I have been to see a firm that supplies controls and amplifiers to machine-tool builders. To complete the package it wants an AC servo motor with an absolute encoder. The builders bolt it to feed axes of small lathes and machining centres. Volume is 5,000 a year.

**Output**
- 450 W at 3,000 rpm, 1.96 N m at stall, 9.8 N m peak, from their 200 V class amplifier.
- Cogging at most 4 % of stall torque; it shows on finish cuts.
- At least 100,000 counts a turn. Turns must still be counted when the machine is off. The amplifier gives 5 V, a 3.6 V battery line and RS-422, and reads an over-temperature contact.
- The axes are horizontal, so no holding brake.

**Fit**
- Flange 90 mm square, pilot 80 h7, four M6 screws on a 100 mm circle, put in from behind.
- Shaft taper 1:10, 11 mm at the large end, 18 mm long, with a 4 x 4 key and M6 thread.
- Their cables end in 18-12 and 22-14 round military plugs, both entering from above.
- At most 220 mm behind the flange face and 90 mm above the shaft axis, without cables. Apart from the connectors and their seats, nothing may stand outside the flange's square.
- At most 5 kg.

**Duty**
- 245 N radial at mid-taper with 147 N axial, either way. Bearings must last 15,000 h at that load and full speed.
- IP65 with plugs mated. Coolant outside, oil at the shaft end.
- A failed encoder must be changed at the machine, with the motor left bolted on.

**Money and means**
- Works cost aim: €180.
- We are a small-motor works. The tool budget covers one sheet tool for the stator and one for the rotor. We have a single clean bench for optical work.

**Design reasoning**

**What the brief fixes**

The rating asks for 450 W / 314 rad/s = 1.43 N m at full speed. Stall at 1.96 N m sets the heating, and 9.8 N m sets the magnets, shaft and clamping. The M6 screws at radius 50 need open corners behind the flange, so the body cannot be a plain 90 mm square. Horizontal axes need no brake, and there is none.

**Getting 9.8 N m out of a 90 mm square**

1. *Magnets.* I choose sintered NdFeB arcs, 2.9 mm thick, on a 45 mm rotor with a 61.5 mm stack. Peak torque means 9.8 / 0.0225 = 436 N at the rotor surface, or 0.05 N/mm². Ferrite is cheaper but has about a third of the remanence. The stack would grow to about 185 mm and the motor to about 320 mm, against a limit of 220. The extra iron alone would also break the 5 kg limit.

2. *Stack as outer wall.* A cast housing round the stack would add a casting, a long bore and a joint in the heat path. A 3 mm shell would also cut the iron behind the slots at the flats from 9.5 to 6.5 mm. I let the sheets form the outside, 85 mm across flats, weld them in shallow grooves and paint them. This serves the cost aim.

3. *Winding.* There are 24 slots and four poles, with twelve coils in a single layer. A double layer needs 24 coils and twice the inserting. Each coil has 33 turns of 0.75 mm wire.
   - At an estimated 0.7 N m/A, stall takes 2.8 A and peak 14 A.
   - Stall current density is 2.8 / 0.442 = 6.3 A/mm².
   - Copper loss is 3 x 2.8² x 1.2 ohm = 28 W with the winding cold, and about a third more when it is hot.
   - The back-EMF of about 126 V at 3,000 rpm leaves the 200 V class amplifier voltage to drive current.

4. *Cogging with one rotor tool.* The torque ripple repeats every slot, 15°. I split the rotor into three packs set 5° apart, which cancels its main component. One sheet serves all three: it has two pairs of pin holes, and goes on turned, straight or flipped. Two 3 mm pins hold the angles.

**Keeping a 0.5 mm air gap even**

5. *Centring.* Steel end plates are welded to the stack, and their spigots are turned from its bore. Each bracket seats on a 76 mm spigot with 0.03 mm of slip. Sheet scatter therefore does not reach the bearings.

6. *Clamping.* Four M4 x 110 bolts of class 8.8 run through the stack into the front bracket, at 3.2 kN each. Friction holds 4 x 3,200 N x 0.1 x 0.038 m = 49 N m against the 9.8 N m peak.

**Carrying the load on the shaft**

7. *Bearings.* The span between centres is 105.5 mm, and the load sits 35.5 mm ahead of the front bearing.
   - The front bearing carries 245 x 141 / 105.5 = 327 N, the rear 82 N.
   - I use a 6202 in front and a 6201 behind.
   - The worst thrust is outward, 147 N plus the 50 N spring. The equivalent load is 0.56 x 327 + 1.71 x 197 = 520 N.
   - With a 7.8 kN rating, life is (7.8 / 0.52)³ million turns, about 18,700 h.

8. *Thrust.* The front bearing is fixed. Outward thrust runs from the shaft's shoulder to the bracket. Inward thrust runs through a circlip and a screwed retainer. The rear bearing slides against a wave washer, so the shaft can grow with heat.

9. *Shaft.* C45, with seal track, journals and taper ground. Where the keyway ends the taper is 10.4 mm across, but the largest circle that clears the keyway is only 7.7 mm. Peak torque on that circle alone gives 16 x 9,800 / (π x 7.7³) = 109 MPa in shear, about half of what C45 yields at. Fatigue at the keyway's end still has to be worked out, with its notch and reversing peaks.

**An encoder that comes off at the machine**

10. *Own bearings or motor shaft?* A code disc on the motor shaft would save a 22.4 mm coupling and two bearings. But its tracks must run true within 0.003 mm, which nobody can set beside a lathe. The length limit has room, so the encoder is a closed unit with its own spindle. It is built on the clean bench and held by four screws. One bench must turn out about 20 a working day, which has yet to be timed.

11. *Joining it.* An Oldham coupling takes up offset. Its 0.4 mm end float exceeds shaft growth: 115 mm x 11.5e-6 x 60 K = 0.08 mm. The rest must cover the length tolerances, not yet added up. Two plugged openings, one on the side and one on top, let the fitter see and turn the coupling disc as the tenon enters.

12. *Reading.* The glass disc has 1,024 lines at radius 17. Interpolating each by 128 gives 131,072 counts. A small magnet in the spindle and two sensors are to count turns on the battery. These sensors, the controller and the line driver aren't in the model yet.

**Keeping coolant out and leads safe**

13. *Seals.* A nitrile lip seal runs on the shaft with its spring side toward the oil. O-rings of 1.5 mm cord sit in 1.2 mm gaps at both encoder joints, a squeeze of about 20 %. Gaskets lie under both receptacles, sealant on the stack faces, and rubber plugs close the bolt wells.

14. *Leads.* Both receptacles stand on low cast seats, 54 and 56 mm above the axis, so that their shells stay under the 90 mm limit. The power leads end in a keyed plug that enters a socket laced to the winding. They have slack, so the rear bracket can be held 45 mm back while plugging. The boss runs on as a tube that keeps them off the shaft. The earth lead has its own screw and a turn of slack, so it goes taut last if the receptacle is torn off. Eight encoder wires loop in the cover for the same reason as the power leads.

**How the pieces are made**
- Brackets, encoder base and cover: die-cast A380, machined at seats and faces. The dies need draft on cored walls. The tool budget covers only the two sheet tools, so money for the dies, and for the blanking, stamping and moulding tools below, must be asked for.
- Stator and rotor sheets: stamped M400-50A, 0.5 mm, 123 of each.
- End plates and retainer: blanked steel.
- Shaft and encoder spindle: turned and ground.
- Tie bolts: headed, rolled and hardened.
- Slot liners and phase papers: die-cut polyester film. Wedges: formed film, cut to length.
- Magnet sleeve: 0.3 mm stainless foil, rolled and welded.
- Balance rings: stamped aluminium. Core pins: cut wire. Side and top plugs: moulded nitrile rubber. Encoder board: FR4.
- Bought: magnets, wire, bearings, seals, coupling, code disc, sensor, receptacles, thermal protector, screws.

**Order of assembly**
1. Weld the stack and turn its ends. Line, wind, wedge, lace and varnish it.
2. Stack the core on its pins. Press the front balance ring and then the core on the shaft. Bond the magnets, fit the rear ring and the sleeve, balance, and press on the rear bearing.
3. Fit front bearing and retainer, then rotor, circlip, oil seal, motor coupling hub and disc.
4. Guide the stator over the rotor on a fixture, because the magnets pull hard.
5. Build the rear bracket aside, with receptacle, earth screw, shim and wave washer. Plug in the leads, seat the bracket, tighten the tie bolts crosswise and plug their wells.
6. Build the encoder aside, enter its coupling and screw it on. Hold the rotor with direct current and store the offset.
7. Push in the side and top plugs. Fit label, key, washer and nut.

For service, four screws release the encoder. A new one needs its offset stored again.

**Check against the brief**

| Target | Verdict |
|---|---|
| 450 W, 1.96 and 9.8 N m | To be tested: the winding is sized for them, but heating at stall and saturation at peak are open |
| Cogging 4 % | To be tested |
| 100,000 counts, turns kept | Not shown yet: 131,072 and the battery-backed turns need the controller and turn sensors on the board |
| 5 V, battery line, RS-422, over-temperature contact | All wired to the two receptacles; the RS-422 driver must still go on the board |
| Flange, shaft, plugs | Met: 90 square, 80 h7, M6 on 100; 1:10 from 11 over 18, key 4 x 4, M6; 18-12 and 22-14 from above |
| 220 mm behind flange | Met: 197.5 |
| 90 mm above axis | Met: 80.9 with shipping caps |
| Inside flange square | Met: 85.4 at the end plates; only the connectors and their seats stand out |
| 5 kg | Met: about 4.5 |
| 15,000 h | Met for fatigue: about 18,700; grease life at running temperature is to be worked out |
| IP65 | To be tested |
| Encoder change in place | Met for the exchange itself; storing the offset against the friction of a coupled axis is to be tested |
| One sheet tool each | Met for the sheets; the dies and the other parts' tools need money beyond the tool budget |
| €180 | Not costed, which must be done before release; served by the bare stack, single-layer winding and shared rotor sheet |

**Trade-offs and open points**
- The protector sits on one coil. At standstill another phase can run hotter. Whether the amplifier's overload trip covers that must be asked of its supplier; if not, each phase needs a protector.
- The ears for the encoder screws close the straight line behind the M6 screws, 137 mm back. The fitter leans a ball-ended key in from the open corner.
- Only 1 mm of metal separates the bolt wells from the encoder's register, and 0.6 mm at its lead-in. This stays open until castings are leak tested there; if they seep, the register must shrink.

design.py (build123d, millimetres) builds the pieces and their assembly, and ends with product, the parts list, where each made piece names the folder of its shop programs. Its other words: bodies: what moves as one, the first standing still; joins: how the copies of a body hold; joints: a tree, each at 0 in the pose drawn; cables: drawn only; order: each copy with the way it comes from, and how far; show: about six seconds of the product at work; stands: false if it is held, hung or bolted down; mounted: what a wall, door or bench holds; part_of: the larger machine; in_place: wound, tied or threaded where it sits; yearly: how many are made in a year; spec: the ratings, loads, sizes and flows of such a product; drives: what moves each axis; tools: tool points with their payload; tolerances: datums, sizes and fits that matter, by piece. Part 1 of 3:

FILE: design.py
"""AC servo motor, 450 W, 3000 rpm, 90 mm flange, taper shaft, absolute encoder.

The shaft lies along x, with the flange's face at x = 0. Pieces on the shaft's axis are built
along their own z, with y up. Names that end in _AT are places along x.
"""
import functools
import math

from build123d import *


# ---- Body section, shared by both brackets and the stack
BODY = 85  # across flats
LOBE = 26.5  # half width of a flat, to the corner scoop
SCOOP = (33.6, 27)  # where the scoop's flank meets its floor
LOBE_R, SCOOP_R = 4, 5
TIE_PCD, TIE_ANGLES = 84, (30, 150, 210, 330)  # tie bolts in the side lobes
SPARE_ANGLES = (60, 120, 240, 300)  # the other lobes are cored out
TIE_D, TIE_PITCH, TIE_HOLE, TIE_L, TIE_THREAD_L = 4, 0.7, 4.5, 110, 16
TIE_HEAD_D, TIE_HEAD_H, TIE_SOCKET, TIE_SOCKET_DEPTH = 7, 4, 3, 2.2  # head as ISO 4762
TIE_COLLAR_D, TIE_COLLAR_T = 7.6, 1  # class 8.8, 2.5 N m with thread locker: 3.2 kN, 130 MPa under the collar
SPIGOT_D, SPIGOT_H, SPIGOT_SEAT, SPIGOT_LEAD = 76, 2, 2.5, 0.3  # centres each bracket on the stack
CHAMBER_D = 74.8  # room for the end turns, at its mouth
STOCK = 0.5  # on machined faces of die castings
DRAFT, PLATE_DRAFT, CORE_DRAFT, PIN_DRAFT = 0.8, 2, 1.5, 1
LEAD = 0.5  # lead-in chamfer
EDGE, FINE_EDGE = 0.3, 0.2  # break on cut edges that a hand meets; the finer one on narrow ledges
SLIP = 0.03  # comes off a spigot
FLOAT = 0.02  # in the seat of an outer ring that slides
TIGHT, SMALL_TIGHT = 0.01, 0.005  # k5, on the shaft's journals and on the spindle's
M3, M3_CLEAR = 3, 3.4

# ---- Front bracket: pilot 80 h7 and four M6 on a circle of 100 (IEC 60072 FF100)
FLANGE, FLANGE_T, FLANGE_D, FLANGE_R = 90, 8, 117, 3
PILOT_D, PILOT_UNDER, PILOT_H = 80, 0.015, 3
MOUNT_PCD, MOUNT_HOLE = 100, 6.6
RECESS_D, RECESS_DEPTH, NOSE_D = 72, 1.5, 46
RECESS_EDGE = 0.4  # chamfer on both rims of the recess
FRONT_L = 27
FRONT_WALL_AT = -3
FLUTE_PCD, FLUTE_ANGLE, FLUTE_D = 71, 18, 10  # thin the wall beside the lobes
SEAL_D, SEAL_W, SEAL_AT = 35, 7, 1.5  # its open side, with the spring, faces the machine's oil
WEB_D = 29  # between seal and bearing
FRONT_BEARING, FRONT_BEARING_AT = (15, 35, 11), -8  # 6202
FRONT_BOSS_D = 43
PINCH = 0.15  # the bearing stands proud of its boss by more than its width strays, so that the retainer grips it
RETAINER_D, RETAINER_BORE, RETAINER_T, RETAINER_PCD = 50, 29.5, 1.52, 43
RETAINER_ANGLES = (90, 210, 330)
TIE_WELL_D, TIE_WELL = 6, 12.5  # cored ahead of each tie bolt's thread
TIE_DEPTH, SCREW_DEPTH = 11.5, 9.5  # drilled depths for the tie bolts and for M3 x 10

# ---- Stator: 24 slots, 4 poles, single-layer chain winding in star
SHEET_T, SHEETS = 0.5, 123
STACK_L = SHEET_T * SHEETS
BORE_D, SLOTS, TOOTH, SLOT_MOUTH, TOOTH_TIP = 46, 24, 3, 2, 1
SLOT_CENTRE = 30.5  # of its round bottom
SLOT_PITCH = 360 / SLOTS
SLOT_R = SLOT_CENTRE * math.sin(math.radians(SLOT_PITCH / 2)) - TOOTH / 2
GROOVE_OFFSET, GROOVE_W, GROOVE_DEPTH = 15, 6, 0.8  # weld grooves, two on each flat
PLATE_T, PLATE_BORE, PLATE_PROUD = 2.5, 73, 0.2
LINER_T, CUFF = 0.25, 2  # the liner runs up to the tooth tips
WEDGE_T, WEDGE_LAP, WEDGE_R = 0.35, 2.4, 0.6  # a U that laps inside the liner
PAPER_D, PAPER_T, PAPER_RISE, PAPER_BAND, PAPER_W = 62, 0.19, 8, 4, 8.5  # phase paper between the two layers of end turns
PAPER_FLAG, PAPER_FLAG_ANGLE = 8, 22.5  # width and place, in degrees, of the flags that stand between the coils' noses
VARNISH = 0.03
COIL_SPAN = 5  # slots; 33 turns of 0.75 wire a coil, four coils a phase
# End turn: degrees from the first slot, radius, height above the stack, radial and other width of the bundle
END_TURN = [(0, 29, 1.5, 6.2, 2.9), (0.6, 31.2, 4, 5, 3.6), (5.5, 33.4, 7, 3.8, 4.8), (17, 33.3, 10.4, 4, 5.8), (29, 33.2, 14, 4, 5.8),
            (37.5, 31.2, 15.6, 4, 5.8), (46, 29, 14, 4, 5.8), (58, 28.9, 10.4, 4, 5.8), (69.5, 28.5, 7, 3.7, 4.8), (74.4, 28.7, 4, 4.6, 3.6), (75, 29, 1.5, 6.2, 2.9)]
TAPE_D, TAPE_T, TAPE_W, TAPE_RISE = 71.1, 0.3, 6, 7
NOSE_ANGLE, NOSE_R, NOSE_RISE, NOSE_DEEP, NOSE_W = END_TURN[len(END_TURN) // 2]
NOSE_TOP = NOSE_RISE + NOSE_W / 2
# On the rear end turns, each laced to the nose of a coil: the socket in which all leads of the stator end, and the thermal protector
SOCKET_COIL, PROTECTOR_COIL, FIRST_COIL = 7, 9, 10
COUPLER = dict(radius=29, deep=6.9, wide=9.9, socket=17, plug=14, mated=25, pitch=3)
PROTECTOR_DEEP, PROTECTOR_L, PROTECTOR_T = 9, 12, 4
LACING_W = 3
STACK_FRONT_AT = -FRONT_L - PLATE_T
STACK_REAR_AT = STACK_FRONT_AT - STACK_L
STACK_MID_AT = STACK_FRONT_AT - STACK_L / 2

# ---- Rotor: four rows of surface magnets in three packs, a third of a slot pitch apart, magnetised when fitted
ROTOR_D, SLEEVE_T, MAGNET_T, BOND = 45, 0.3, 2.9, 0.05
POLES, PACKS = 4, 3
SLEEVE_BORE = ROTOR_D - 2 * SLEEVE_T
CORE_D = SLEEVE_BORE - 2 * MAGNET_T - 4 * BOND
CORE_BORE, CORE_GRIP = 20, 0.03  # the seat is knurled as well
NIB_W, NIB_H = 3, 1
PACK_L, SKEW = STACK_L / PACKS, SLOT_PITCH / PACKS
MAGNET_L, MAGNET_PLAY = 20, 0.2  # shorter than its pack, and that far from each nib
PIN_D, PIN_HOLE, PIN_L, PIN_CHAMFER, PIN_PCD, PIN_ANGLE = 3, 3.05, 61, 0.3, 29, 45  # two pins line the sheets up and set the skew
PIN_HOLE_ANGLES = (PIN_ANGLE, PIN_ANGLE + 90 + SKEW)  # one pair of holes for the middle pack, one for the outer packs
RING_T = 3.04
SLEEVE_L = STACK_L + 2 * RING_T

# ---- Rear bracket; depths count from its face on the stack
REAR_AT, REAR_L = STACK_REAR_AT - PLATE_T, 61.5
EAR_T, EAR_RUN = 7.5, 2.5
RAMP_L, RAMP_W, RAMP_FOOT, RAMP_TOP = 8, 20, 42.3, 46.5  # in the floor of each scoop, up to the ear; foot and top from the axis
EAR_LOBE, EAR_CORNER = 33.3, (39.9, 35.4)
PEDESTAL, PEDESTAL_TOP, PEDESTAL_MID, PEDESTAL_BORE = 36, 54, 18.5, 29
PEDESTAL_R, PEDESTAL_DRAFT = 2, 1.3
PLUG_MID, PLUG_HOLE, PLUG_RECESS, PLUG_SINK = 47, 14, 20.5, 2.5
NOTCH_W, NOTCH_L, NOTCH_SINK = 8.5, 28, 2
REAR_WALL, REAR_WALL_T = 34, 3.5
REAR_BEARING, REAR_BEARING_DEPTH = (12, 32, 10), 20.5  # 6201
REAR_BOSS_D, REAR_HOLE_D = 39, 24
GUARD_DEPTH, GUARD_BORE = 4, 34.8  # the boss runs on as a tube that keeps the leads off the shaft
REAR_STEP, REAR_LEAD = REAR_BEARING_DEPTH - 1, 0.6  # mouth of the bearing's seat
REAR_WAVE = (31.6, 26.4, 0.4, 1.6)  # outside, inside, thickness, working height
REAR_SHIM = (22, 31.9, 0.5)  # DIN 988 22 x 32, keeps the wave washer off the aluminium
REAR_SEAT_D, REAR_SEAT = REAR_BEARING[1] + FLOAT, REAR_BEARING_DEPTH + REAR_BEARING[2] + REAR_WAVE[3] + REAR_SHIM[2]
TIE_SEAT, TIE_LEDGE, TIE_BORE = 22.5, 8, 8
WELL_PLUG_L, WELL_PLUG_GRIP, WELL_PLUG_SINK = 6, 0.3, 0.2  # seals each tie bolt's well
LEAD_ROOM_W, LEAD_ROOM_TOP = 32, 40.3
EARTH_R, EARTH_ANGLE, EARTH_FACE, EARTH_DEPTH, LUG_TURN = 28, 40, 26, 9, 97
EARTH_SPOT_D = 11  # spot face, kept free of paint
EARTH_LOOP, EARTH_LOOP_R = (0, 28), 6  # centre, from the axis, and radius of the earth lead's turn of slack
LUG = dict(ring=8, hole=4.3, thick=0.75, neck=7, barrel=3.3, barrel_l=4.8, sleeve=4.3, sleeve_l=10)  # crimp ring terminal M4
LABEL, LABEL_R, LABEL_T, LABEL_MID = (35, 36), 3, 0.2, 18

# ---- Encoder base; depths count from its face on the bracket
BASE_AT, BASE, BASE_T, BASE_D, BASE_R = REAR_AT - REAR_L, 84, 6.5, 104, 2
BASE_SCREW_R, BASE_SCREW_ANGLE, BASE_SLOT = 50, 48, 3.969
COVER_SCREW_R, COVER_SCREW_ANGLE = 45.5, 38
REGISTER_D, REGISTER_H, REGISTER_BORE, REGISTER_SEAT = 74, 5, 67, 5.5  # into bracket and cover
ORING_BORE, ORING_CORD, ORING_GROOVE_D, ORING_GROOVE_W, ORING_MID = 71, 1.5, 71.6, 2, 2.5
BASE_WEB, HUB_BOSS_D, HUB_BORE = 3, 23, 12.4
SMALL_BEARING, SMALL_FRONT, SMALL_REAR = (8, 16, 5), 2.5, 12  # 688
SLIDING_SEAT_D, BONDED_SEAT_D = SMALL_BEARING[1], SMALL_BEARING[1] + SLIP  # the front ring slides in H6, so that the disc stays centred; the rear one is bonded
SMALL_WAVE, SMALL_SHIM = (15.6, 12.8, 0.2, 0.9), (12, 15.9, 0.3)
SPACER = (8.1, 10, SMALL_REAR - SMALL_FRONT - SMALL_BEARING[2])  # between the inner rings, and between ring and circlip
SMALL_FLOOR = SMALL_FRONT + SMALL_BEARING[2] + SMALL_WAVE[3] + SMALL_SHIM[2]
HUB_END = SMALL_REAR + SMALL_BEARING[2]
POST_PCD, POST_D = 54, 6.6
TRACK_R, TOWER_W, TOWER_TOP, LAMP_SEAT, LAMP_SEAT_D = 17, 9, 11.5, 10, 5.5
LAMP_PITCH, LAMP_PIN_ANGLES, LAMP_TAB, LAMP_SLIT = 2.54, (135, 315), 1, 4  # JEDEC TO-46; the slit takes the can's tab and clears its leads

# ---- Encoder works
SPINDLE_D, SPINDLE_COLLAR_D, SPINDLE_FLANGE_D, SPINDLE_FLANGE_T = SMALL_BEARING[0] + SMALL_TIGHT, 10, 20, 2
SPINDLE_AT = BASE_AT - HUB_END  # its shoulder
DISC_D, DISC_BORE, DISC_T, DISC_SEAT = 39, 13, 1, 3
DISC_PLAY = 0.2  # a side: the disc is shifted on its flange until its tracks run true within 0.003, then bonded
TURN_MAGNET_D, TURN_MAGNET_T = 6, 2.5  # two sensors on the board count its turns, also on the battery
BOARD_D, BOARD_FLAT, BOARD_T, BOARD_HOLE = 62, 24.5, 1.6, 3.5  # the holes let the sensor be set over its tracks
SENSOR_H, READ_GAP = 0.9, 0.7  # the sensor stands this close to the tracks, so that their lines throw a sharp shadow
POST_TOP = HUB_END + DISC_SEAT + DISC_T + READ_GAP + SENSOR_H
BOARD_AT = BASE_AT - POST_TOP
SOCKET_Y, SOCKET_PITCH, SOCKET_DEEP, SOCKET_H, PLUG_OUT = 21.5, 1.25, 4.05, 4.25, 2.5  # JST GH, side entry
# The ways of each plug in order, from 1: net, colour, and for the harness its contact in the signal receptacle
HARNESS = [("+5V", "red", "S"), ("GND", "black", "R"), ("BAT", "orange", "E"), ("SD_P", "blue", "H"),
           ("SD_N", "white", "J"), ("RQ_N", "yellow", "L"), ("RQ_P", "grey", "K"), ("SHIELD", "green", "N")]
LAMP_LEADS = [("GND", "black"), ("ANODE", "red")]
HARNESS_WAYS, LAMP_WAYS = len(HARNESS), len(LAMP_LEADS)
COUPLING_D, COUPLING_HUB_L, COUPLING_DISC_T, TENON_W, TENON_H = 19.1, 6.3, 9.4, 4, 3.8  # Oldham size 19, 22 long
COUPLING_AT, END_FLOAT = -134, 0.4  # the encoder's tenon enters the disc under the plugs' holes, where it can be seen and turned
ENCODER_HUB_AT = COUPLING_AT - COUPLING_DISC_T - END_FLOAT
STUB_D, STUB_L, STUB_FLAT, FLAT_L = 6, 5.8, 2.5, 5  # on shaft and spindle: each hub stops on a shoulder and is clocked by a flat
SET_SCREW_L, SET_SCREW_ANGLES = 5, (90, 180)  # the first bears on the flat

# ---- Encoder cover; depths count from its face on the base
COVER_AT, COVER_L, COVER_D, COVER_WALL = BASE_AT - BASE_T, 35, 78.4, 2.7
COVER_FLANGE, COVER_FLANGE_T, COVER_NOTCH = 80, 7, (32, 23)
NECK_MID, NECK_D, NECK_BORE, NECK_FLOOR, NECK_BLEND = 15.5, 36, 33, 45, 0.8
SEAT, SEAT_TOP, SEAT_UNDER, SEAT_R = 41, 56, 50.2, 2.5
BROW_W, BROW_UNDER, RIB_W, RIB_UNDER, RIB_SLANT = 32, 43.5, 16, 44.5, 1.5
FACED_TO = 43  # the face is milled up to here, under the brow

# ---- Receptacles to MIL-DTL-5015: flange, its thickness, hole square, thread, rear barrel
POWER = dict(flange=35, thick=2.6, holes=27, thread=28.6, barrel=25.4)  # MS3102A18-12P, 1-1/8-18 UNEF
SIGNAL = dict(flange=40.5, thick=3, holes=31.8, thread=34.9, barrel=31.75)  # MS3102A22-14P, 1-3/8-18 UNEF
SHELL_H, SHELL_PITCH, BARREL_L, CUP_L = 19, 25.4 / 18, 5, 4
GASKET_T, GASKET_GAP = 0.8, 0.65  # free and squeezed
# Contacts: the letters on each circle run clockwise from the key, as seen from outside
POWER_INSERT, SIGNAL_INSERT, CONTACT_D = {"ABCDE": 6.3, "F": 0}, {"ABCDEFGHJKLM": 10.4, "NPRSTU": 5.2, "V": 0}, 1.6
POWER_AT, SIGNAL_AT = REAR_AT - PEDESTAL_MID, COVER_AT - NECK_MID
CAP_H, CAP_GRIP, POWER_CAP_TOP, SIGNAL_CAP_TOP = 15, 0.2, 79, 80.85
RECEPTACLE_DEPTH = 8
PLUG_D, PLUG_T = 17.5, 2.3
PLUG_GRIP, PLUG_BARB, PLUG_NECK, PLUG_L = 0.3, 0.4, 4.6, 7  # the barb opens behind the wall

# ---- Shaft: taper 1:10 from 11, key 4 x 4, M6
TIP_AT, TAPER_END_AT, TAPER_AT, NECK_AT, BLEND_AT = 40, 31, 13, 10.5, 7.4
TRACK_D, TRACK_NOSE_D, TRACK_AT = 14.9, 13.1, 5  # the seal's track, 15 h11 at its low end so that the bearing passes clear; lead-in of 20 degrees
TAPER_D, TAPER, BLEND_R, THREAD_D, RELIEF_D, RELIEF_W = 11, 0.1, 5, 6, 4.6, 2
TAPER_END_D = TAPER_D - TAPER * (TAPER_END_AT - TAPER_AT)
KEY_W, KEY_L, KEY_FLOOR = 4, 12, 2.5
KEYWAY_W = KEY_W - 0.03  # P9, so that the key stays in
FRONT_CLIP = dict(groove=14.3, slot=1.1, thick=1, lug=3.6, band=2.2, hole=1.7, gap=3.3)  # DIN 471 15 x 1
SMALL_CLIP = dict(groove=7.6, slot=0.9, thick=0.8, lug=3.2, band=1.5, hole=1.2, gap=1.8)  # DIN 471 8 x 0.8
FRONT_SHOULDER_AT, FRONT_SHOULDER_D = FRONT_BEARING_AT - FRONT_BEARING[2], 19
COLLAR_AT, COLLAR_D = -23, 24
CORE_SEAT_AT, CORE_END_AT = STACK_FRONT_AT + RING_T, -96
REAR_SHOULDER_AT, REAR_SHOULDER_D = REAR_AT - REAR_BEARING_DEPTH, 16
JOURNAL_END_AT, STUB_AT = -125, COUPLING_AT + COUPLING_HUB_L
TAIL_AT, STUB_R = STUB_AT - STUB_L, STUB_D / 2 - 0.01
CENTRE_DEPTH = 2  # centre holes
WASHER_T, NUT_H = 1.6, 5.2
AXIS = FLANGE / 2  # above the floor

UP = (Align.CENTER, Align.CENTER, Align.MIN)
DOWN = (Align.CENTER, Align.CENTER, Align.MAX)
CUT = Mode.SUBTRACT


# ---------------------------------------------------------------- helpers
def polar(radius, angle):
    return radius * math.cos(math.radians(angle)), radius * math.sin(math.radians(angle))


def ring(radius, angles, z=0):
    return [(*polar(radius, a), z) for a in angles]


def quarters(angle):
    return [angle + 90 * k for k in range(4)]


def square(side):
    return [(sx * side / 2, sy * side / 2) for sx, sy in ((1, 1), (-1, 1), (-1, -1), (1, -1))]


def lean(depth, angle):
    """What a drafted face moves over that depth."""
    return depth * math.tan(math.radians(angle))


def outline(corners, plane=Plane.XY):
    """A sketch from corners (u, v), or (u, v, radius) where they are rounded."""
    with BuildSketch(plane) as sketch:
        turn = sum(a[0] * b[1] - a[1] * b[0] for a, b in zip(corners, [*corners[1:], corners[0]]))
        Polygon(*[c[:2] for c in (corners if turn > 0 else corners[::-1])], align=None)
        for radius in sorted({c[2] for c in corners if len(c) > 2}):
            spots = [Vector(c[:2]) for c in corners if c[2:] == (radius,)]
            fillet([v for v in sketch.vertices() if any((Vector(v) - s).length < 1e-6 for s in spots)], radius)
    return sketch.sketch


def half_section(*corners):
    """Half of a round piece, as (radius, z) corners."""
    return outline(corners, Plane.XZ)


def core_pin(mouth_d, depth, draft=PIN_DRAFT, way=-1):
    """A tapered pin of a die, from z = 0 along that way."""
    return revolve(half_section((0, 0), (mouth_d / 2, 0), (mouth_d / 2 - lean(depth, draft), way * depth), (0, way * depth)), Axis.Z, mode=Mode.PRIVATE)


def tapped(d, pitch, depth, way=-1):
    """A blind tapped hole from z = 0 along that way: thread, the last of the tap drill, its point."""
    r, full = (d - pitch) / 2, depth - 2 * pitch
    corners = [(0, 0), (d / 2, 0), (d / 2, full), (r, full), (r, depth), (0, depth + lean(r, 31))]
    return revolve(half_section(*[(u, way * v) for u, v in corners]), Axis.Z, mode=Mode.PRIVATE)


def body_corners(across=BODY, lobe=LOBE, scoop=SCOOP):
    grow = (across - BODY) / 2
    a, (c, d) = lobe + grow, (scoop[0] + grow, scoop[1] + grow)
    quarter = [(across / 2, a, LOBE_R), (c, d, SCOOP_R), (d, c, SCOOP_R), (a, across / 2, LOBE_R)]
    return [(*turned, r) for k in range(4) for u, v, r in quarter for turned in [[(u, v), (-v, u), (-u, -v), (v, -u)][k]]]


def cut_square(across, diagonal, radius):
    """A square whose corners are cut to a circle and rounded."""
    with BuildSketch() as sketch:
        Rectangle(across, across)
        Circle(diagonal / 2, mode=Mode.INTERSECT)
        fillet(sketch.vertices(), radius)
    return sketch.sketch


def rim(part, plane):
    """The outer edges of the widest face on that plane."""
    faces = [face for face in part.faces().filter_by(plane) if abs(plane.to_local_coords(face.center()).Z) < 1e-3]
    return max((face.outer_wire() for face in faces), key=lambda wire: wire.length).edges()


def facing_up(height, z=0):
    """A plane on top of a casting, square to its y."""
    return Plane((0, height, z), x_dir=(1, 0, 0), z_dir=(0, 1, 0))


# ---------------------------------------------------------------- front bracket
FRONT_BOSS_AT = FRONT_SHOULDER_AT + PINCH
WEB_MID_AT = -6.5  # where the halves of the die meet


@functools.cache
def front_casting():
    """The front bracket as it leaves the die."""
    top, end, boss = PILOT_H + STOCK, -FRONT_L - STOCK, FRONT_BOSS_AT - STOCK
    floor = PILOT_H - RECESS_DEPTH
    with BuildPart() as casting:
        with BuildSketch(Plane.XY.offset(STOCK)):
            add(cut_square(FLANGE, FLANGE_D, FLANGE_R))
        extrude(amount=-FLANGE_T - STOCK, taper=PLATE_DRAFT)
        fillet(casting.faces().sort_by(Axis.Z)[0].edges(), 1)
        extrude(outline(body_corners(), Plane.XY.offset(-FLANGE_T)), amount=end + FLANGE_T, taper=DRAFT)
        fillet(casting.faces().filter_by(Plane.XY).sort_by(Axis.Z)[1].inner_wires()[0].edges(), 0.8)
        # Pilot, cast recess and seal boss
        revolve(half_section((0, STOCK), (PILOT_D / 2 + STOCK + 0.1, STOCK), (PILOT_D / 2 + STOCK - 0.1, top), (RECESS_D / 2 + 0.2, top),
                             (RECESS_D / 2 - 0.2, floor, 0.8), (NOSE_D / 2 + 0.2, floor, 0.8), (NOSE_D / 2 - 0.2, top), (0, top)), Axis.Z)
        # Room for the end turns, round the bearing boss
        revolve(half_section((0, end), (CHAMBER_D / 2, end), (CHAMBER_D / 2 - lean(FRONT_WALL_AT - end, CORE_DRAFT), FRONT_WALL_AT, 2),
                             (FRONT_BOSS_D / 2 + lean(FRONT_WALL_AT - boss, 2), FRONT_WALL_AT, 1.5), (FRONT_BOSS_D / 2, boss), (0, boss)), Axis.Z, mode=CUT)
        with Locations(*ring(FLUTE_PCD / 2, quarters(FLUTE_ANGLE) + quarters(-FLUTE_ANGLE), end)):
            add(core_pin(FLUTE_D, FRONT_WALL_AT - end, CORE_DRAFT, 1), mode=CUT)
        with BuildSketch(Plane.XY.offset(FRONT_WALL_AT)):  # lugs for the retainer's screws
            with Locations(*ring(RETAINER_PCD / 2, RETAINER_ANGLES)):
                Circle(4)
        extrude(amount=boss - FRONT_WALL_AT, taper=2)
        with BuildSketch(Plane.XY.offset(FRONT_WALL_AT)):  # ribs
            with PolarLocations(29.5, 6, start_angle=30):
                Rectangle(17, 3.5)
        extrude(amount=-4.5, taper=4)
        # Cored bores
        seal, bearing, web = SEAL_D / 2 - STOCK, FRONT_BEARING[1] / 2 - STOCK, WEB_D / 2 - STOCK
        seal_floor, bearing_floor = SEAL_AT - SEAL_W + STOCK, FRONT_BEARING_AT - STOCK
        revolve(half_section((0, top), (seal + 0.2, top), (seal - 0.2, seal_floor), (web + 0.1, seal_floor), (web - 0.1, WEB_MID_AT),
                             (web + 0.1, bearing_floor), (bearing - 0.3, bearing_floor), (bearing + 0.25, boss), (0, boss)), Axis.Z, mode=CUT)
        with Locations(*ring(MOUNT_PCD / 2, quarters(45), -FLANGE_T)):
            add(core_pin(MOUNT_HOLE - STOCK, FLANGE_T + STOCK, 2, 1), mode=CUT)
        with Locations(*ring(TIE_PCD / 2, SPARE_ANGLES, end)):
            add(core_pin(TIE_WELL_D, 23, 1.5, 1), mode=CUT)
        with Locations(*ring(TIE_PCD / 2, TIE_ANGLES, end)):
            add(core_pin(TIE_WELL_D, TIE_WELL + STOCK, 1.5, 1), mode=CUT)
        with Locations(*ring(TIE_PCD / 2, TIE_ANGLES, TIE_WELL - FRONT_L)):
            add(core_pin(3.2, 9, 1.5, 1), mode=CUT)
    return casting.part


def make_front_bracket():
    seal, bearing, web, spigot = SEAL_D / 2, FRONT_BEARING[1] / 2, WEB_D / 2, SPIGOT_D / 2
    seal_floor, pilot = SEAL_AT - SEAL_W, (PILOT_D - PILOT_UNDER) / 2
    with BuildPart() as bracket:
        add(front_casting())
        # Flange face and pilot
        revolve(half_section((0, PILOT_H), (pilot - LEAD, PILOT_H), (pilot, PILOT_H - LEAD), (pilot, 0), (FLANGE_D, 0), (FLANGE_D, 5), (0, 5)), Axis.Z, mode=CUT)
        # Seal seat, bearing seat, boss face, spigot seat and stack face
        revolve(half_section((0, PILOT_H), (seal + LEAD, PILOT_H), (seal, PILOT_H - 1.2), (seal, seal_floor), (web, seal_floor), (web, FRONT_BEARING_AT),
                             (bearing, FRONT_BEARING_AT), (bearing, FRONT_BOSS_AT + LEAD), (bearing + LEAD, FRONT_BOSS_AT), (28, FRONT_BOSS_AT),
                             (28, SPIGOT_SEAT - FRONT_L), (spigot, SPIGOT_SEAT - FRONT_L), (spigot, 0.3 - FRONT_L), (spigot + 0.3, -FRONT_L),
                             (FLANGE_D, -FRONT_L), (FLANGE_D, -FRONT_L - 2), (0, -FRONT_L - 2)), Axis.Z, mode=CUT)
        # Broken edges of recess and flange, mounting holes
        revolve(half_section((NOSE_D / 2 - RECESS_EDGE, PILOT_H), (RECESS_D / 2 + RECESS_EDGE, PILOT_H),
                             (RECESS_D / 2 - RECESS_EDGE, PILOT_H - 2 * RECESS_EDGE), (NOSE_D / 2 + RECESS_EDGE, PILOT_H - 2 * RECESS_EDGE)), Axis.Z, mode=CUT)
        chamfer(rim(bracket, Plane.XY), EDGE)
        with Locations(*ring(MOUNT_PCD / 2, quarters(45))):
            Cylinder(MOUNT_HOLE / 2, FLANGE_T, align=DOWN, mode=CUT)
        chamfer(bracket.edges(Select.LAST).filter_by(GeomType.CIRCLE), EDGE)
        with Locations(*ring(TIE_PCD / 2, TIE_ANGLES, TIE_WELL - FRONT_L)):
            add(tapped(TIE_D, TIE_PITCH, TIE_DEPTH, 1), mode=CUT)
        with Locations(*ring(RETAINER_PCD / 2, RETAINER_ANGLES, FRONT_BOSS_AT)):
            add(tapped(M3, 0.5, SCREW_DEPTH, 1), mode=CUT)
    return bracket.part


def make_retainer():
    with BuildPart() as retainer:
        with BuildSketch():
            Circle(RETAINER_D / 2)
            Circle(RETAINER_BORE / 2, mode=CUT)
            with Locations(*ring(RETAINER_PCD / 2, RETAINER_ANGLES)):
                Circle(M3_CLEAR / 2, mode=CUT)
        extrude(amount=RETAINER_T)
    return retainer.part


# ---------------------------------------------------------------- stator
def slot_wall(inset, along):
    """A point on the slot's +y wall, that far from its round bottom; the slot lies on +x."""
    u, v = polar(SLOT_R - inset, 90 + SLOT_PITCH / 2)
    du, dv = polar(along, SLOT_PITCH / 2)
    return SLOT_CENTRE + u - du, v - dv


def slot_leg(inset, front):
    """The length of the slot's straight wall, from its round bottom to that distance from the axis."""
    return (slot_wall(inset, 0)[0] - front) / math.cos(math.radians(SLOT_PITCH / 2))


def slot_shape(inset, front):
    """The slot's pear, that far inside its wall, up to that distance from the axis."""
    (u0, v0), (u1, v1) = slot_wall(inset, slot_leg(inset, front)), slot_wall(inset, 0)
    with BuildSketch() as pear:
        with BuildLine():
            Polyline((u1, v1), (u0, v0), (u0, -v0), (u1, -v1))
            ThreePointArc((u1, -v1), (SLOT_CENTRE + SLOT_R - inset, 0), (u1, v1))
        make_face()
    return pear.sketch


SLOT_FRONT = BORE_D / 2 + TOOTH_TIP
FILM_FRONT, LINED = SLOT_FRONT + VARNISH, 2 * VARNISH + LINER_T  # where liner and wedge begin; how far inside the wall the liner ends
SLOT_LEG, LINER_LEG = slot_leg(0, SLOT_FRONT), slot_leg(VARNISH, FILM_FRONT)
GROOVE_R = GROOVE_W**2 / (8 * GROOVE_DEPTH) + GROOVE_DEPTH / 2


def make_stator_lamination():
    with BuildPart() as lamination:
        with BuildSketch():
            add(outline(body_corners()))
            Circle(BORE_D / 2, mode=CUT)
            with PolarLocations(0, SLOTS):
                add(slot_shape(0, SLOT_FRONT), mode=CUT)
                with Locations((BORE_D / 2, 0)):
                    Rectangle(4 * TOOTH_TIP, SLOT_MOUTH, mode=CUT)
            with PolarLocations(BODY / 2 + GROOVE_R - GROOVE_DEPTH, 4):
                with Locations((0, GROOVE_OFFSET), (0, -GROOVE_OFFSET)):
                    Circle(GROOVE_R, mode=CUT)
            with Locations(*ring(TIE_PCD / 2, TIE_ANGLES)):
                Circle(TIE_HOLE / 2, mode=CUT)
        extrude(amount=SHEET_T)
    return lamination.part


def make_end_plate():
    spigot, top = (SPIGOT_D - SLIP) / 2, PLATE_T + SPIGOT_H
    with BuildPart() as plate:
        extrude(outline(body_corners(BODY + 2 * PLATE_PROUD)), amount=PLATE_T)
        chamfer(rim(plate, Plane.XY.offset(PLATE_T)), FINE_EDGE)
        revolve(half_section((0, PLATE_T), (spigot, PLATE_T), (spigot, top - SPIGOT_LEAD), (spigot - SPIGOT_LEAD, top), (0, top)), Axis.Z)
        Cylinder(PLATE_BORE / 2, top, align=UP, mode=CUT)
        with Locations(*ring(TIE_PCD / 2, TIE_ANGLES)):
            Cylinder(TIE_HOLE / 2, top, align=UP, mode=CUT)
    return plate.part


def make_slot_liner():
    with BuildPart() as liner:
        with BuildSketch():
            add(slot_shape(VARNISH, FILM_FRONT))
            add(slot_shape(VARNISH + LINER_T, FILM_FRONT - 1), mode=CUT)
        extrude(amount=STACK_L / 2 + CUFF, both=True)
    return liner.part


def wedge_corners():
    """The wedge's U: round its outside, then back along its inside."""
    corner = lambda inset, front, *radius: (*slot_wall(inset, slot_leg(inset, front)), *radius)
    side = [corner(LINED, FILM_FRONT, WEDGE_R), corner(LINED, FILM_FRONT + WEDGE_LAP),
            corner(LINED + WEDGE_T, FILM_FRONT + WEDGE_LAP), corner(LINED + WEDGE_T, FILM_FRONT + WEDGE_T, WEDGE_R - WEDGE_T)]
    return [*side, *[(u, -v, *r) for u, v, *r in side[::-1]]]


def make_slot_wedge():
    with BuildPart() as wedge:
        extrude(outline(wedge_corners()), amount=STACK_L / 2 + CUFF, both=True)
    return wedge.part


def make_coil():
    """One coil of the chain winding: two sides in their slots and two end turns that weave over its neighbours."""
    spots = [Vector(*polar(r, a), STACK_L / 2 + h) for a, r, h, _, _ in END_TURN]
    ways = [Vector(0, 0, 1), *[b - a for a, b in zip(spots, spots[2:])], Vector(0, 0, -1)]
    with BuildSketch() as side:  # fills the liner, and narrows between the wedge's legs
        add(slot_shape(LINED + WEDGE_T + VARNISH, FILM_FRONT + WEDGE_T + VARNISH))
        fillet(side.vertices().group_by(Axis.X)[0], WEDGE_R - WEDGE_T)
        add(slot_shape(LINED, FILM_FRONT + WEDGE_LAP + VARNISH))
    with BuildPart() as coil:
        for spot, way, (angle, _, _, deep, wide) in zip(spots, ways, END_TURN):
            way, out = way.normalized(), Vector(polar(1, angle))
            with BuildSketch(Plane(spot, x_dir=out - way * out.dot(way), z_dir=way)):
                RectangleRounded(deep, wide, 1.2)
        loft()
        mirror(about=Plane.XY)
        with BuildSketch():
            with Locations(Rot(Z=0), Rot(Z=COIL_SPAN * SLOT_PITCH)):
                add(side.sketch)
        extrude(amount=STACK_L / 2 + CUFF, both=True)
    return coil.part


def make_phase_paper():
    """A band that lies under the coils' noses, with a flag where each two coils cross."""
    inner, outer = PAPER_D / 2, PAPER_D / 2 + PAPER_T
    with BuildPart() as paper:
        revolve(half_section((inner, 0), (outer, 0), (outer, PAPER_BAND), (inner, PAPER_BAND)), Axis.Z)
        flag = revolve(half_section((inner, 0), (outer, 0), (outer, PAPER_W), (inner, PAPER_W)), Axis.Z, PAPER_FLAG, mode=Mode.PRIVATE)
        with PolarLocations(0, SLOTS // 2, start_angle=SLOT_PITCH - PAPER_FLAG / 2):
            add(flag)
    return paper.part


def make_lacing(radius, deep, high):
    """Turns of tape round the nose of a coil, and round what lies on it above z = 0."""
    def loop(out):
        nose, half = NOSE_DEEP / 2 + 1 + out, deep / 2 + out
        return half_section((NOSE_R - nose, -NOSE_W - out, 0.8 + out), (NOSE_R + nose, -NOSE_W - out, 0.8 + out), (max(NOSE_R + nose, radius + half), -0.2),
                            (radius + half, high + out, 0.4 + out), (radius - half, high + out, 0.4 + out), (radius - half, -0.2))
    with BuildPart() as lacing:
        extrude(loop(TAPE_T), amount=LACING_W / 2, both=True)
        extrude(loop(0), amount=LACING_W / 2, both=True, mode=CUT)
    return lacing.part


def tie_head():
    """Radius and height of each corner of the tie bolt's head."""
    head, collar = TIE_HEAD_D / 2, TIE_COLLAR_D / 2
    return [(collar, 0, 0.2), (collar, TIE_COLLAR_T), (head, TIE_COLLAR_T + 0.5), (head, TIE_HEAD_H, 0.4)]


def make_tie_bolt():
    r = TIE_D / 2
    with BuildPart() as bolt:
        revolve(half_section((0, -TIE_L), (r - LEAD, -TIE_L), (r, LEAD - TIE_L), (r, 0, 0.2), *tie_head(), (0, TIE_HEAD_H)), Axis.Z)
        with BuildSketch(Plane.XY.offset(TIE_HEAD_H)):
            RegularPolygon(TIE_SOCKET / 2, 6, major_radius=False)
        extrude(amount=-TIE_SOCKET_DEPTH, mode=CUT)
    return bolt.part


def make_tube(bore, outside, length):
    with BuildPart() as tube:
        with BuildSketch():
            Circle(outside / 2)
            Circle(bore / 2, mode=CUT)
        extrude(amount=length)
    return tube.part


# ---------------------------------------------------------------- rotor
def shaft_outline():
    """Radius and place of each corner, from the thread's tip to the tail."""
    front, rear, core = (FRONT_BEARING[0] + TIGHT) / 2, (REAR_BEARING[0] + TIGHT) / 2, (CORE_BORE + CORE_GRIP) / 2
    clip, groove = FRONT_BEARING_AT + FRONT_CLIP["slot"], FRONT_CLIP["groove"] / 2
    relief = TAPER_END_AT + RELIEF_W
    nose = [(THREAD_D / 2 - 0.7, TIP_AT), (THREAD_D / 2, TIP_AT - 0.7), (THREAD_D / 2, relief), (RELIEF_D / 2, relief), (RELIEF_D / 2, TAPER_END_AT),
            (TAPER_END_D / 2, TAPER_END_AT), (TAPER_D / 2, TAPER_AT), (TAPER_D / 2, NECK_AT)]
    rest = [(TRACK_NOSE_D / 2, BLEND_AT), (TRACK_D / 2, TRACK_AT), (TRACK_D / 2, clip), (groove, clip), (groove, FRONT_BEARING_AT), (front, FRONT_BEARING_AT), (front, FRONT_SHOULDER_AT),
            (FRONT_SHOULDER_D / 2, FRONT_SHOULDER_AT), (FRONT_SHOULDER_D / 2, COLLAR_AT), (COLLAR_D / 2, COLLAR_AT), (COLLAR_D / 2, CORE_SEAT_AT),
            (core, CORE_SEAT_AT), (core, CORE_END_AT + 1.5), (core - LEAD, CORE_END_AT), (REAR_SHOULDER_D / 2, CORE_END_AT),
            (REAR_SHOULDER_D / 2, REAR_SHOULDER_AT), (rear, REAR_SHOULDER_AT), (rear, JOURNAL_END_AT + LEAD), (rear - LEAD, JOURNAL_END_AT),
            (rear - LEAD, STUB_AT), (STUB_R, STUB_AT), (STUB_R, TAIL_AT + LEAD), (STUB_R - LEAD, TAIL_AT)]
    return nose, rest


def make_shaft():
    nose, rest = shaft_outline()
    centre = lean(CENTRE_DEPTH, 30)
    with BuildPart() as shaft:
        with BuildSketch(Plane.XZ):
            with BuildLine():
                Polyline(*rest, (centre, TAIL_AT), (0, TAIL_AT + CENTRE_DEPTH), (0, TIP_AT - CENTRE_DEPTH), (centre, TIP_AT), *nose)
                RadiusArc(nose[-1], rest[0], -BLEND_R)
            make_face()
        revolve(axis=Axis.Z)
        with BuildSketch(facing_up(KEY_FLOOR, TAPER_END_AT - KEY_L / 2 + KEY_W / 4)):  # keyway, open at the small end
            SlotOverall(KEY_L + KEY_W / 2, KEYWAY_W, rotation=90)
        extrude(amount=KEY_W, mode=CUT)
        with Locations((0, STUB_FLAT, TAIL_AT)):  # flat for the coupling, in line with the key
            Box(STUB_D, STUB_D, FLAT_L, align=(Align.CENTER, Align.MIN, Align.MIN), mode=CUT)
    return shaft.part


def make_key():
    with BuildPart() as key:
        with BuildSketch():
            with Locations((KEY_W / 2 - KEY_L, 0)):
                Circle(KEY_W / 2)
            Rectangle(KEY_L - KEY_W / 2, KEY_W, align=(Align.MAX, Align.CENTER))
        extrude(amount=KEY_W)
        chamfer(key.faces().sort_by(Axis.Z)[-1].edges(), 0.2)
    return key.part


def pin_holes():
    return ring(PIN_PCD / 2, [angle + across for angle in PIN_HOLE_ANGLES for across in (0, 180)])


def make_rotor_lamination():
    with BuildPart() as lamination:
        with BuildSketch():
            Circle(CORE_D / 2)
            with PolarLocations(CORE_D / 2, POLES):  # nibs that place the magnets
                Rectangle(2 * NIB_H, NIB_W)
            Circle(CORE_BORE / 2, mode=CUT)
            with Locations(*pin_holes()):
                Circle(PIN_HOLE / 2, mode=CUT)
        extrude(amount=SHEET_T)
    return lamination.part


def make_core_pin():
    with BuildPart() as pin:
        Cylinder(PIN_D / 2, PIN_L)
        chamfer(pin.edges().filter_by(GeomType.CIRCLE), PIN_CHAMFER)
    return pin.part


def make_magnet():
    with BuildPart() as magnet:
        with BuildSketch():
            Circle(CORE_D / 2 + BOND + MAGNET_T)
            Circle(CORE_D / 2 + BOND, mode=CUT)
            with Locations((NIB_W / 2 + MAGNET_PLAY, NIB_W / 2 + MAGNET_PLAY)):
                Rectangle(CORE_D, CORE_D, align=Align.MIN, mode=Mode.INTERSECT)
        extrude(amount=MAGNET_L / 2, both=True)
    return magnet.part


def make_balance_ring():
    return make_tube(CORE_BORE, SLEEVE_BORE - 2 * BOND, RING_T)


def make_magnet_sleeve():
    return make_tube(SLEEVE_BORE, ROTOR_D, SLEEVE_L)


# ---------------------------------------------------------------- rear bracket
PLUG_PLANES = [Plane((-BODY / 2, 0, -PLUG_MID), x_dir=(0, 1, 0), z_dir=(-1, 0, 0)), facing_up(BODY / 2, -PLUG_MID)]
REAR_PARTING = REAR_WALL + 1  # where the two end cores meet in the shaft's hole


def ear_section(z, share):
    """The body's section where that share of each scoop has filled up."""
    mix = lambda a, b: a + (b - a) * share
    return outline(body_corners(BODY, mix(LOBE, EAR_LOBE), tuple(map(mix, SCOOP, EAR_CORNER))), Plane.XY.offset(z))


@functools.cache
def rear_shell():
    """The outside of the rear bracket, which four slides form."""
    ear, sweep = EAR_T - REAR_L, math.radians(75)
    with BuildPart() as shell:
        extrude(ear_section(STOCK, 0), amount=ear + EAR_RUN - STOCK)
        turns = [sweep * k / 5 for k in range(6)]
        loft([ear_section(ear + EAR_RUN * (1 - math.sin(t) / math.sin(sweep)), (1 - math.cos(t)) / (1 - math.cos(sweep))) for t in turns])
        extrude(ear_section(ear, 1), amount=-EAR_T - STOCK)
        ramp = extrude(half_section((RAMP_FOOT, ear - 1), (RAMP_TOP, ear - 1), (RAMP_TOP, ear), (RAMP_FOOT, ear + RAMP_L)), amount=RAMP_W / 2, both=True, mode=Mode.PRIVATE)
        with PolarLocations(0, 4, start_angle=45):
            add(ramp)
        with BuildSketch(facing_up(BODY / 2, -PEDESTAL_MID)):
            RectangleRounded(PEDESTAL, PEDESTAL, PEDESTAL_R)
        extrude(amount=PEDESTAL_TOP + STOCK - BODY / 2, taper=PEDESTAL_DRAFT)
        fillet([edge for face in shell.faces() for foot in face.inner_wires() for edge in foot.edges()], 0.8)
    return shell.part


@functools.cache
def rear_front_core():
    """What the die forms from the stack's side: the room for end turns and leads, the bearing's boss and bore."""
    bore, guard, hole = REAR_BEARING[1] / 2 - STOCK, GUARD_BORE / 2, REAR_HOLE_D / 2
    with BuildPart() as core:
        revolve(half_section((0, STOCK), (CHAMBER_D / 2, STOCK), (CHAMBER_D / 2 - lean(REAR_WALL, CORE_DRAFT), -REAR_WALL, 2),
                             (REAR_BOSS_D / 2 + lean(REAR_WALL - GUARD_DEPTH, CORE_DRAFT), -REAR_WALL, 1.5), (REAR_BOSS_D / 2, -GUARD_DEPTH, 0.8),
                             (guard, -GUARD_DEPTH, 0.8), (guard - lean(REAR_STEP - GUARD_DEPTH, CORE_DRAFT), -REAR_STEP), (bore + 0.25, -REAR_STEP),
                             (bore - 0.3, STOCK - REAR_SEAT), (hole + 0.2, STOCK - REAR_SEAT), (hole, -REAR_PARTING), (0, -REAR_PARTING)), Axis.Z)
        with BuildSketch(Plane.XY.offset(STOCK)):  # room for the leads under the pedestal
            with Locations((0, LEAD_ROOM_TOP)):
                RectangleRounded(LEAD_ROOM_W, 12, 2.5, align=(Align.CENTER, Align.MAX))
        extrude(amount=-REAR_WALL - STOCK, taper=1.2)
        with Locations((*polar(EARTH_R, EARTH_ANGLE), -REAR_WALL)):  # earth boss
            add(core_pin(10, REAR_WALL - EARTH_FACE + STOCK, 3, 1), mode=CUT)
        with Locations((*polar(EARTH_R, EARTH_ANGLE), STOCK - EARTH_FACE)):
            add(core_pin(3.1, 7, 2))
        with Locations(*ring(TIE_PCD / 2, SPARE_ANGLES, STOCK)):
            add(core_pin(TIE_WELL_D, 19, 1.5))
        with Locations(*ring(TIE_PCD / 2, TIE_ANGLES, STOCK)):
            add(core_pin(TIE_WELL_D, TIE_SEAT - TIE_LEDGE + STOCK, 1.5))
    return core.part


@functools.cache
def rear_back_core():
    """What the die forms from the encoder's side: the coupling's room and the wells of the tie bolts."""
    end, wall, mouth, hole = -REAR_L - STOCK, -REAR_WALL - REAR_WALL_T, REGISTER_D / 2 - STOCK + 0.1, REAR_HOLE_D / 2
    with BuildPart() as core:
        revolve(half_section((0, end), (mouth, end), (mouth - lean(wall - end, CORE_DRAFT), wall, 2), (hole + 0.2, wall), (hole, -REAR_PARTING), (0, -REAR_PARTING)), Axis.Z)
        with Locations(*ring(TIE_PCD / 2, TIE_ANGLES + SPARE_ANGLES, end)):
            add(core_pin(TIE_BORE - STOCK, 38, way=1))
        with Locations(*ring(TIE_PCD / 2, quarters(45), end)):  # lightens the ears
            add(core_pin(6, EAR_T, 2, 1))
    return core.part


def plug_core():
    """Recess, pry notches and hole of a plug, below z = 0."""
    with BuildPart() as core:
        add(core_pin(PLUG_RECESS, PLUG_SINK, 5))
        with BuildSketch():
            RectangleRounded(NOTCH_L, NOTCH_W, 1)
        extrude(amount=-NOTCH_SINK, taper=5)
        with Locations((0, 0, -PLUG_SINK)):
            add(core_pin(PLUG_HOLE, 7, 1))
    return core.part


@functools.cache
def rear_slide_cores():
    """What the slides form: on the near side a plug's seat, on top a second one and the pedestal's bore."""
    with BuildPart() as top:
        with Locations(PLUG_PLANES[1]):
            add(plug_core())
        with Locations(facing_up(PEDESTAL_TOP + STOCK, -PEDESTAL_MID)):
            add(core_pin(PEDESTAL_BORE, 23, CORE_DRAFT))
            with Locations(*square(POWER["holes"])):
                add(core_pin(2.4, 6, 2))
    return PLUG_PLANES[0] * plug_core(), top.part


def make_rear_bracket():
    spigot, bore, register = SPIGOT_D / 2, REAR_SEAT_D / 2, REGISTER_D / 2
    with BuildPart() as bracket:
        add(rear_shell())
        for core in (rear_front_core(), rear_back_core(), *rear_slide_cores()):
            add(core, mode=CUT)
        # Stack face, spigot seat and bearing seat
        revolve(half_section((0, 2), (BODY, 2), (BODY, 0), (spigot + 0.3, 0), (spigot, -0.3), (spigot, -SPIGOT_SEAT), (bore + REAR_LEAD, -SPIGOT_SEAT),
                             (bore + REAR_LEAD, -REAR_STEP), (bore, -REAR_STEP - REAR_LEAD), (bore, -REAR_SEAT), (0, -REAR_SEAT)), Axis.Z, mode=CUT)
        # Encoder face and its register, with a lead-in for the O-ring
        revolve(half_section((0, -REAR_L - 2), (BODY, -REAR_L - 2), (BODY, -REAR_L), (register + 0.4, -REAR_L), (register, 1 - REAR_L),
                             (register, REGISTER_SEAT - REAR_L), (0, REGISTER_SEAT - REAR_L)), Axis.Z, mode=CUT)
        with Locations(*ring(TIE_PCD / 2, TIE_ANGLES, -TIE_SEAT)):
            Cylinder(TIE_HOLE / 2, TIE_SEAT, align=UP, mode=CUT)
            Cylinder(TIE_BORE / 2, REAR_L - TIE_SEAT, align=DOWN, mode=CUT)
        with Locations(*ring(BASE_SCREW_R, quarters(BASE_SCREW_ANGLE), -REAR_L)):
            Cylinder(M3 / 2, EAR_T + EAR_RUN, align=UP, mode=CUT)
        with Locations((*polar(EARTH_R, EARTH_ANGLE), -EARTH_FACE)):
            Cylinder(EARTH_SPOT_D / 2, 2 * STOCK, align=UP, mode=CUT)
            add(tapped(4, 0.7, EARTH_DEPTH), mode=CUT)
        with Locations(facing_up(PEDESTAL_TOP, -PEDESTAL_MID)):
            Box(PEDESTAL, PEDESTAL, 2, align=UP, mode=CUT)
            with Locations(*square(POWER["holes"])):
                add(tapped(M3, 0.5, RECEPTACLE_DEPTH), mode=CUT)
        chamfer(rim(bracket, Plane.XY.offset(-REAR_L)), EDGE)
        chamfer(rim(bracket, facing_up(PEDESTAL_TOP)), FINE_EDGE)
    return bracket.part


def make_plug():
    r, stem = PLUG_D / 2, PLUG_HOLE / 2 + PLUG_GRIP
    with BuildPart() as plug:
        with BuildSketch(Plane.XZ):
            with BuildLine():
                Polyline((r, 1), (r, 0), (stem, 0), (stem, -PLUG_NECK), (stem + PLUG_BARB, -PLUG_NECK - PLUG_BARB), (stem - 0.8, -PLUG_L),
                         (stem - 2.1, -PLUG_L), (stem - 2.4, 0), (0, 0), (0, PLUG_T))
                TangentArc((0, PLUG_T), (r, 1), tangent=(1, 0))
            make_face()
        revolve(axis=Axis.Z)
    return plug.part


def make_label():
    with BuildPart() as label:
        with BuildSketch():
            RectangleRounded(*LABEL, LABEL_R)
        extrude(amount=LABEL_T)
    return label.part


# ---------------------------------------------------------------- encoder
HUB_PARTING = 10  # where the halves of the die meet in the hub

@functools.cache
def base_casting():
    """The encoder base as it leaves the die."""
    front, back = REGISTER_H + STOCK, -BASE_T - REGISTER_H - STOCK
    outer, inner, boss, end = REGISTER_D / 2 + STOCK, REGISTER_BORE / 2, HUB_BOSS_D / 2, -HUB_END - STOCK
    seat, hole = SMALL_BEARING[1] / 2 - STOCK, HUB_BORE / 2 - STOCK
    front_floor, rear_floor = STOCK - SMALL_FLOOR, -SMALL_REAR - STOCK
    with BuildPart() as casting:
        with BuildSketch(Plane.XY.offset(STOCK)):
            add(cut_square(BASE, BASE_D, BASE_R))
        extrude(amount=-BASE_T - 2 * STOCK, taper=PLATE_DRAFT)
        Cylinder(inner + 1, 3 * BASE_T, mode=CUT)
        # Two registers, the web and the bearing hub
        revolve(half_section((outer + 0.1, STOCK), (outer - 0.1, front), (inner + 0.2, front), (inner - 0.3, -BASE_WEB, 1.5), (seat + 0.2, -BASE_WEB),
                             (seat - 0.2, front_floor), (hole + 0.1, front_floor), (hole - 0.1, -HUB_PARTING), (hole + 0.1, rear_floor),
                             (seat - 0.2, rear_floor), (seat + 0.2, end), (boss, end), (boss + 0.5, -BASE_T, 1.5), (inner - 0.2, -BASE_T, 1),
                             (inner + 0.2, back), (outer - 0.1, back), (outer + 0.1, -BASE_T - STOCK)), Axis.Z)
        # Posts for the board
        with BuildSketch(Plane.XY.offset(-BASE_T)):
            with Locations(*ring(POST_PCD / 2, quarters(45))):
                Circle(POST_D / 2 + lean(POST_TOP - BASE_T, 2))
        extrude(amount=BASE_T - POST_TOP - STOCK, taper=2)
        with Locations(*ring(POST_PCD / 2, quarters(45), -POST_TOP - STOCK)):
            add(core_pin(2.4, 7, 2, 1), mode=CUT)
        # Tower for the lamp, slit for its leads
        with BuildSketch(Plane.XY.offset(-BASE_T)):
            with Locations((0, -TRACK_R)):
                Circle(TOWER_W / 2 + 0.3)
                Rectangle(TOWER_W - 2, TRACK_R - boss + 2, align=(Align.CENTER, Align.MIN))
        extrude(amount=BASE_T - TOWER_TOP, taper=3)
        with BuildSketch(Plane.XY.offset(-TOWER_TOP)):
            with Locations((0, -TRACK_R - 2)):
                SlotOverall(9, LAMP_SLIT, rotation=90)
        extrude(amount=TOWER_TOP - BASE_T, taper=4, mode=CUT)
    return casting.part


def make_encoder_base():
    register, groove, hole = (REGISTER_D - SLIP) / 2, ORING_GROOVE_D / 2, HUB_BORE / 2
    sliding, bonded = SLIDING_SEAT_D / 2, BONDED_SEAT_D / 2
    front_floor = -SMALL_FLOOR
    near, far = ORING_MID - ORING_GROOVE_W / 2, ORING_MID + ORING_GROOVE_W / 2
    spigot = [(BASE_D, 0), (register, 0), (register, near), (groove, near), (groove, far), (register, far), (register, REGISTER_H - LEAD),
              (register - LEAD, REGISTER_H), (32, REGISTER_H), (32, REGISTER_H + 1), (BASE_D, REGISTER_H + 1)]
    with BuildPart() as base:
        add(base_casting())
        revolve(half_section(*spigot), Axis.Z, mode=CUT)
        revolve(half_section(*[(r, -BASE_T - z) for r, z in spigot]), Axis.Z, mode=CUT)
        revolve(half_section((0, -BASE_WEB), (sliding + 0.3, -BASE_WEB), (sliding, -BASE_WEB - 0.3), (sliding, front_floor), (hole, front_floor), (hole, -SMALL_REAR),
                             (bonded, -SMALL_REAR), (bonded, 0.3 - HUB_END), (bonded + 0.3, -HUB_END), (14, -HUB_END), (14, -POST_TOP), (32, -POST_TOP),
                             (32, -POST_TOP - 1), (0, -POST_TOP - 1)), Axis.Z, mode=CUT)
        chamfer(rim(base, Plane.XY.offset(-BASE_T)), EDGE)
        with BuildSketch():  # open slots for the screws into the bracket
            with PolarLocations(BASE_SCREW_R + 3, 4, start_angle=BASE_SCREW_ANGLE):
                SlotCenterToCenter(6, BASE_SLOT)
        extrude(amount=-BASE_T, mode=CUT)
        with Locations(*ring(COVER_SCREW_R, quarters(COVER_SCREW_ANGLE))):
            Cylinder(M3 / 2, BASE_T, align=DOWN, mode=CUT)
        with Locations(*ring(POST_PCD / 2, quarters(45), -POST_TOP)):
            add(tapped(M3, 0.5, SCREW_DEPTH, 1), mode=CUT)
        with Locations((0, -TRACK_R, -LAMP_SEAT)):
            Cylinder(LAMP_SEAT_D / 2, TOWER_TOP - LAMP_SEAT, align=DOWN, mode=CUT)
    return base.part


SEAT_FRONT, SEAT_BACK = SEAT / 2 - NECK_MID, -SEAT / 2 - NECK_MID


def cover_flange_corners():
    half, (a, b) = COVER_FLANGE / 2, COVER_NOTCH
    quarter = [(half, a, 3.5), (b + 1, a - 0.4, 2), (b, half, 1.5)]
    return [(*turned, r) for k in range(4) for u, v, r in quarter for turned in [[(u, v), (-v, u), (-u, -v), (v, -u)][k]]]


@functools.cache
def cover_shell():
    """The outside of the encoder cover."""
    half, top = SEAT / 2, SEAT_TOP + STOCK
    with BuildPart() as seat:  # the receptacle's seat on its wall
        extrude(outline([(SEAT_UNDER + 0.3, SEAT_FRONT), (SEAT_UNDER, STOCK), (30, STOCK), (30, -COVER_FLANGE_T), (SEAT_UNDER, -COVER_FLANGE_T, 1.5),
                         (SEAT_UNDER + 0.6, SEAT_BACK), (top, SEAT_BACK), (top, SEAT_FRONT)], Plane.YZ), amount=SEAT, both=True)
        side = [(half, SEAT_FRONT, SEAT_R), (half + 0.3, STOCK), (half - 0.3, SEAT_BACK, SEAT_R)]
        extrude(outline([*side, *[(-c[0], *c[1:]) for c in side[::-1]]], Plane.XZ), amount=top + 1, both=True, mode=Mode.INTERSECT)
    with BuildPart() as rib:  # behind the neck, with a slanted back
        with BuildSketch(Plane.XY.offset(-NECK_MID - 14)):
            with Locations((0, RIB_UNDER)):
                RectangleRounded(RIB_W, 9, 1.5, align=(Align.CENTER, Align.MIN))
        extrude(amount=SEAT_BACK + NECK_MID + 14, taper=3)
        extrude(outline([(RIB_UNDER, SEAT_BACK + RIB_SLANT), (RIB_UNDER, SEAT_BACK - 1), (SEAT_UNDER, SEAT_BACK - 1), (SEAT_UNDER, SEAT_BACK)], Plane.YZ),
                amount=RIB_W, both=True, mode=CUT)
    with BuildPart() as flange:
        extrude(outline(cover_flange_corners(), Plane.XY.offset(STOCK)), amount=-COVER_FLANGE_T - STOCK, taper=2)
        fillet(flange.faces().sort_by(Axis.Z)[0].edges(), 0.6)
    with BuildPart() as shell:
        revolve(half_section((0, STOCK), (COVER_D / 2, STOCK), (COVER_D / 2 - lean(COVER_L, 1.2), -COVER_L, 0.6), (0, -COVER_L)), Axis.Z)
        with BuildSketch(facing_up(30, -NECK_MID)) as neck:
            Circle(NECK_D / 2)
            Rectangle(NECK_D, NECK_D, align=(Align.CENTER, Align.MAX), mode=CUT)
            Polygon((NECK_D / 2, 0), (-NECK_D / 2, 0), (-NECK_D / 2 - 0.3, -13), (NECK_D / 2 + 0.3, -13), align=None)
            fillet(neck.vertices().group_by(Axis.Y)[0], 2)
        extrude(amount=SEAT_UNDER + 2 - 30)
        fillet([edge for edge in shell.edges(Select.NEW) if edge.center().Y < SEAT_UNDER], NECK_BLEND)
        add(flange.part)
        add(seat.part)
        add(rib.part)
        with BuildSketch(Plane.XY.offset(STOCK)):  # brow over the base
            with Locations((0, BROW_UNDER)):
                RectangleRounded(BROW_W, 10, 1.5, align=(Align.CENTER, Align.MIN))
        extrude(amount=SEAT_FRONT - STOCK, taper=3)
        with Locations((0, 49.5, SEAT_FRONT)):  # ejector pad
            add(core_pin(7.5, 0.4, 10), mode=CUT)
    return shell.part


@functools.cache
def cover_cores():
    """The room inside the cover, and the way down its neck."""
    mouth, floor = REGISTER_D / 2 - STOCK + 0.1, COVER_WALL - COVER_L
    with BuildPart() as room:
        revolve(half_section((0, STOCK), (mouth, STOCK), (mouth - lean(STOCK - floor, CORE_DRAFT), floor, 1.5), (0, floor)), Axis.Z)
    with BuildPart() as neck:
        with BuildSketch(facing_up(SEAT_TOP + STOCK, -NECK_MID)):
            Circle(NECK_BORE / 2)
            with Locations((0, -5)):
                RectangleRounded(NECK_BORE - 0.4, 14, 3)
        extrude(amount=NECK_FLOOR - SEAT_TOP - STOCK, taper=CORE_DRAFT)
        with Locations(facing_up(SEAT_TOP + STOCK, -NECK_MID)):
            with Locations(*square(SIGNAL["holes"])):
                add(core_pin(2.4, 5, 2))
        with BuildSketch(facing_up(NECK_FLOOR, -NECK_MID)) as window:  # stays behind the O-ring's seat
            Circle(NECK_BORE / 2 - 1)
            with Locations((0, REGISTER_SEAT + 1 - NECK_MID)):
                Rectangle(NECK_BORE, NECK_BORE, align=(Align.CENTER, Align.MIN), mode=Mode.INTERSECT)
            fillet(window.vertices().group_by(Axis.Y)[0], 3)
        extrude(amount=-13, taper=2)
    return room.part, neck.part
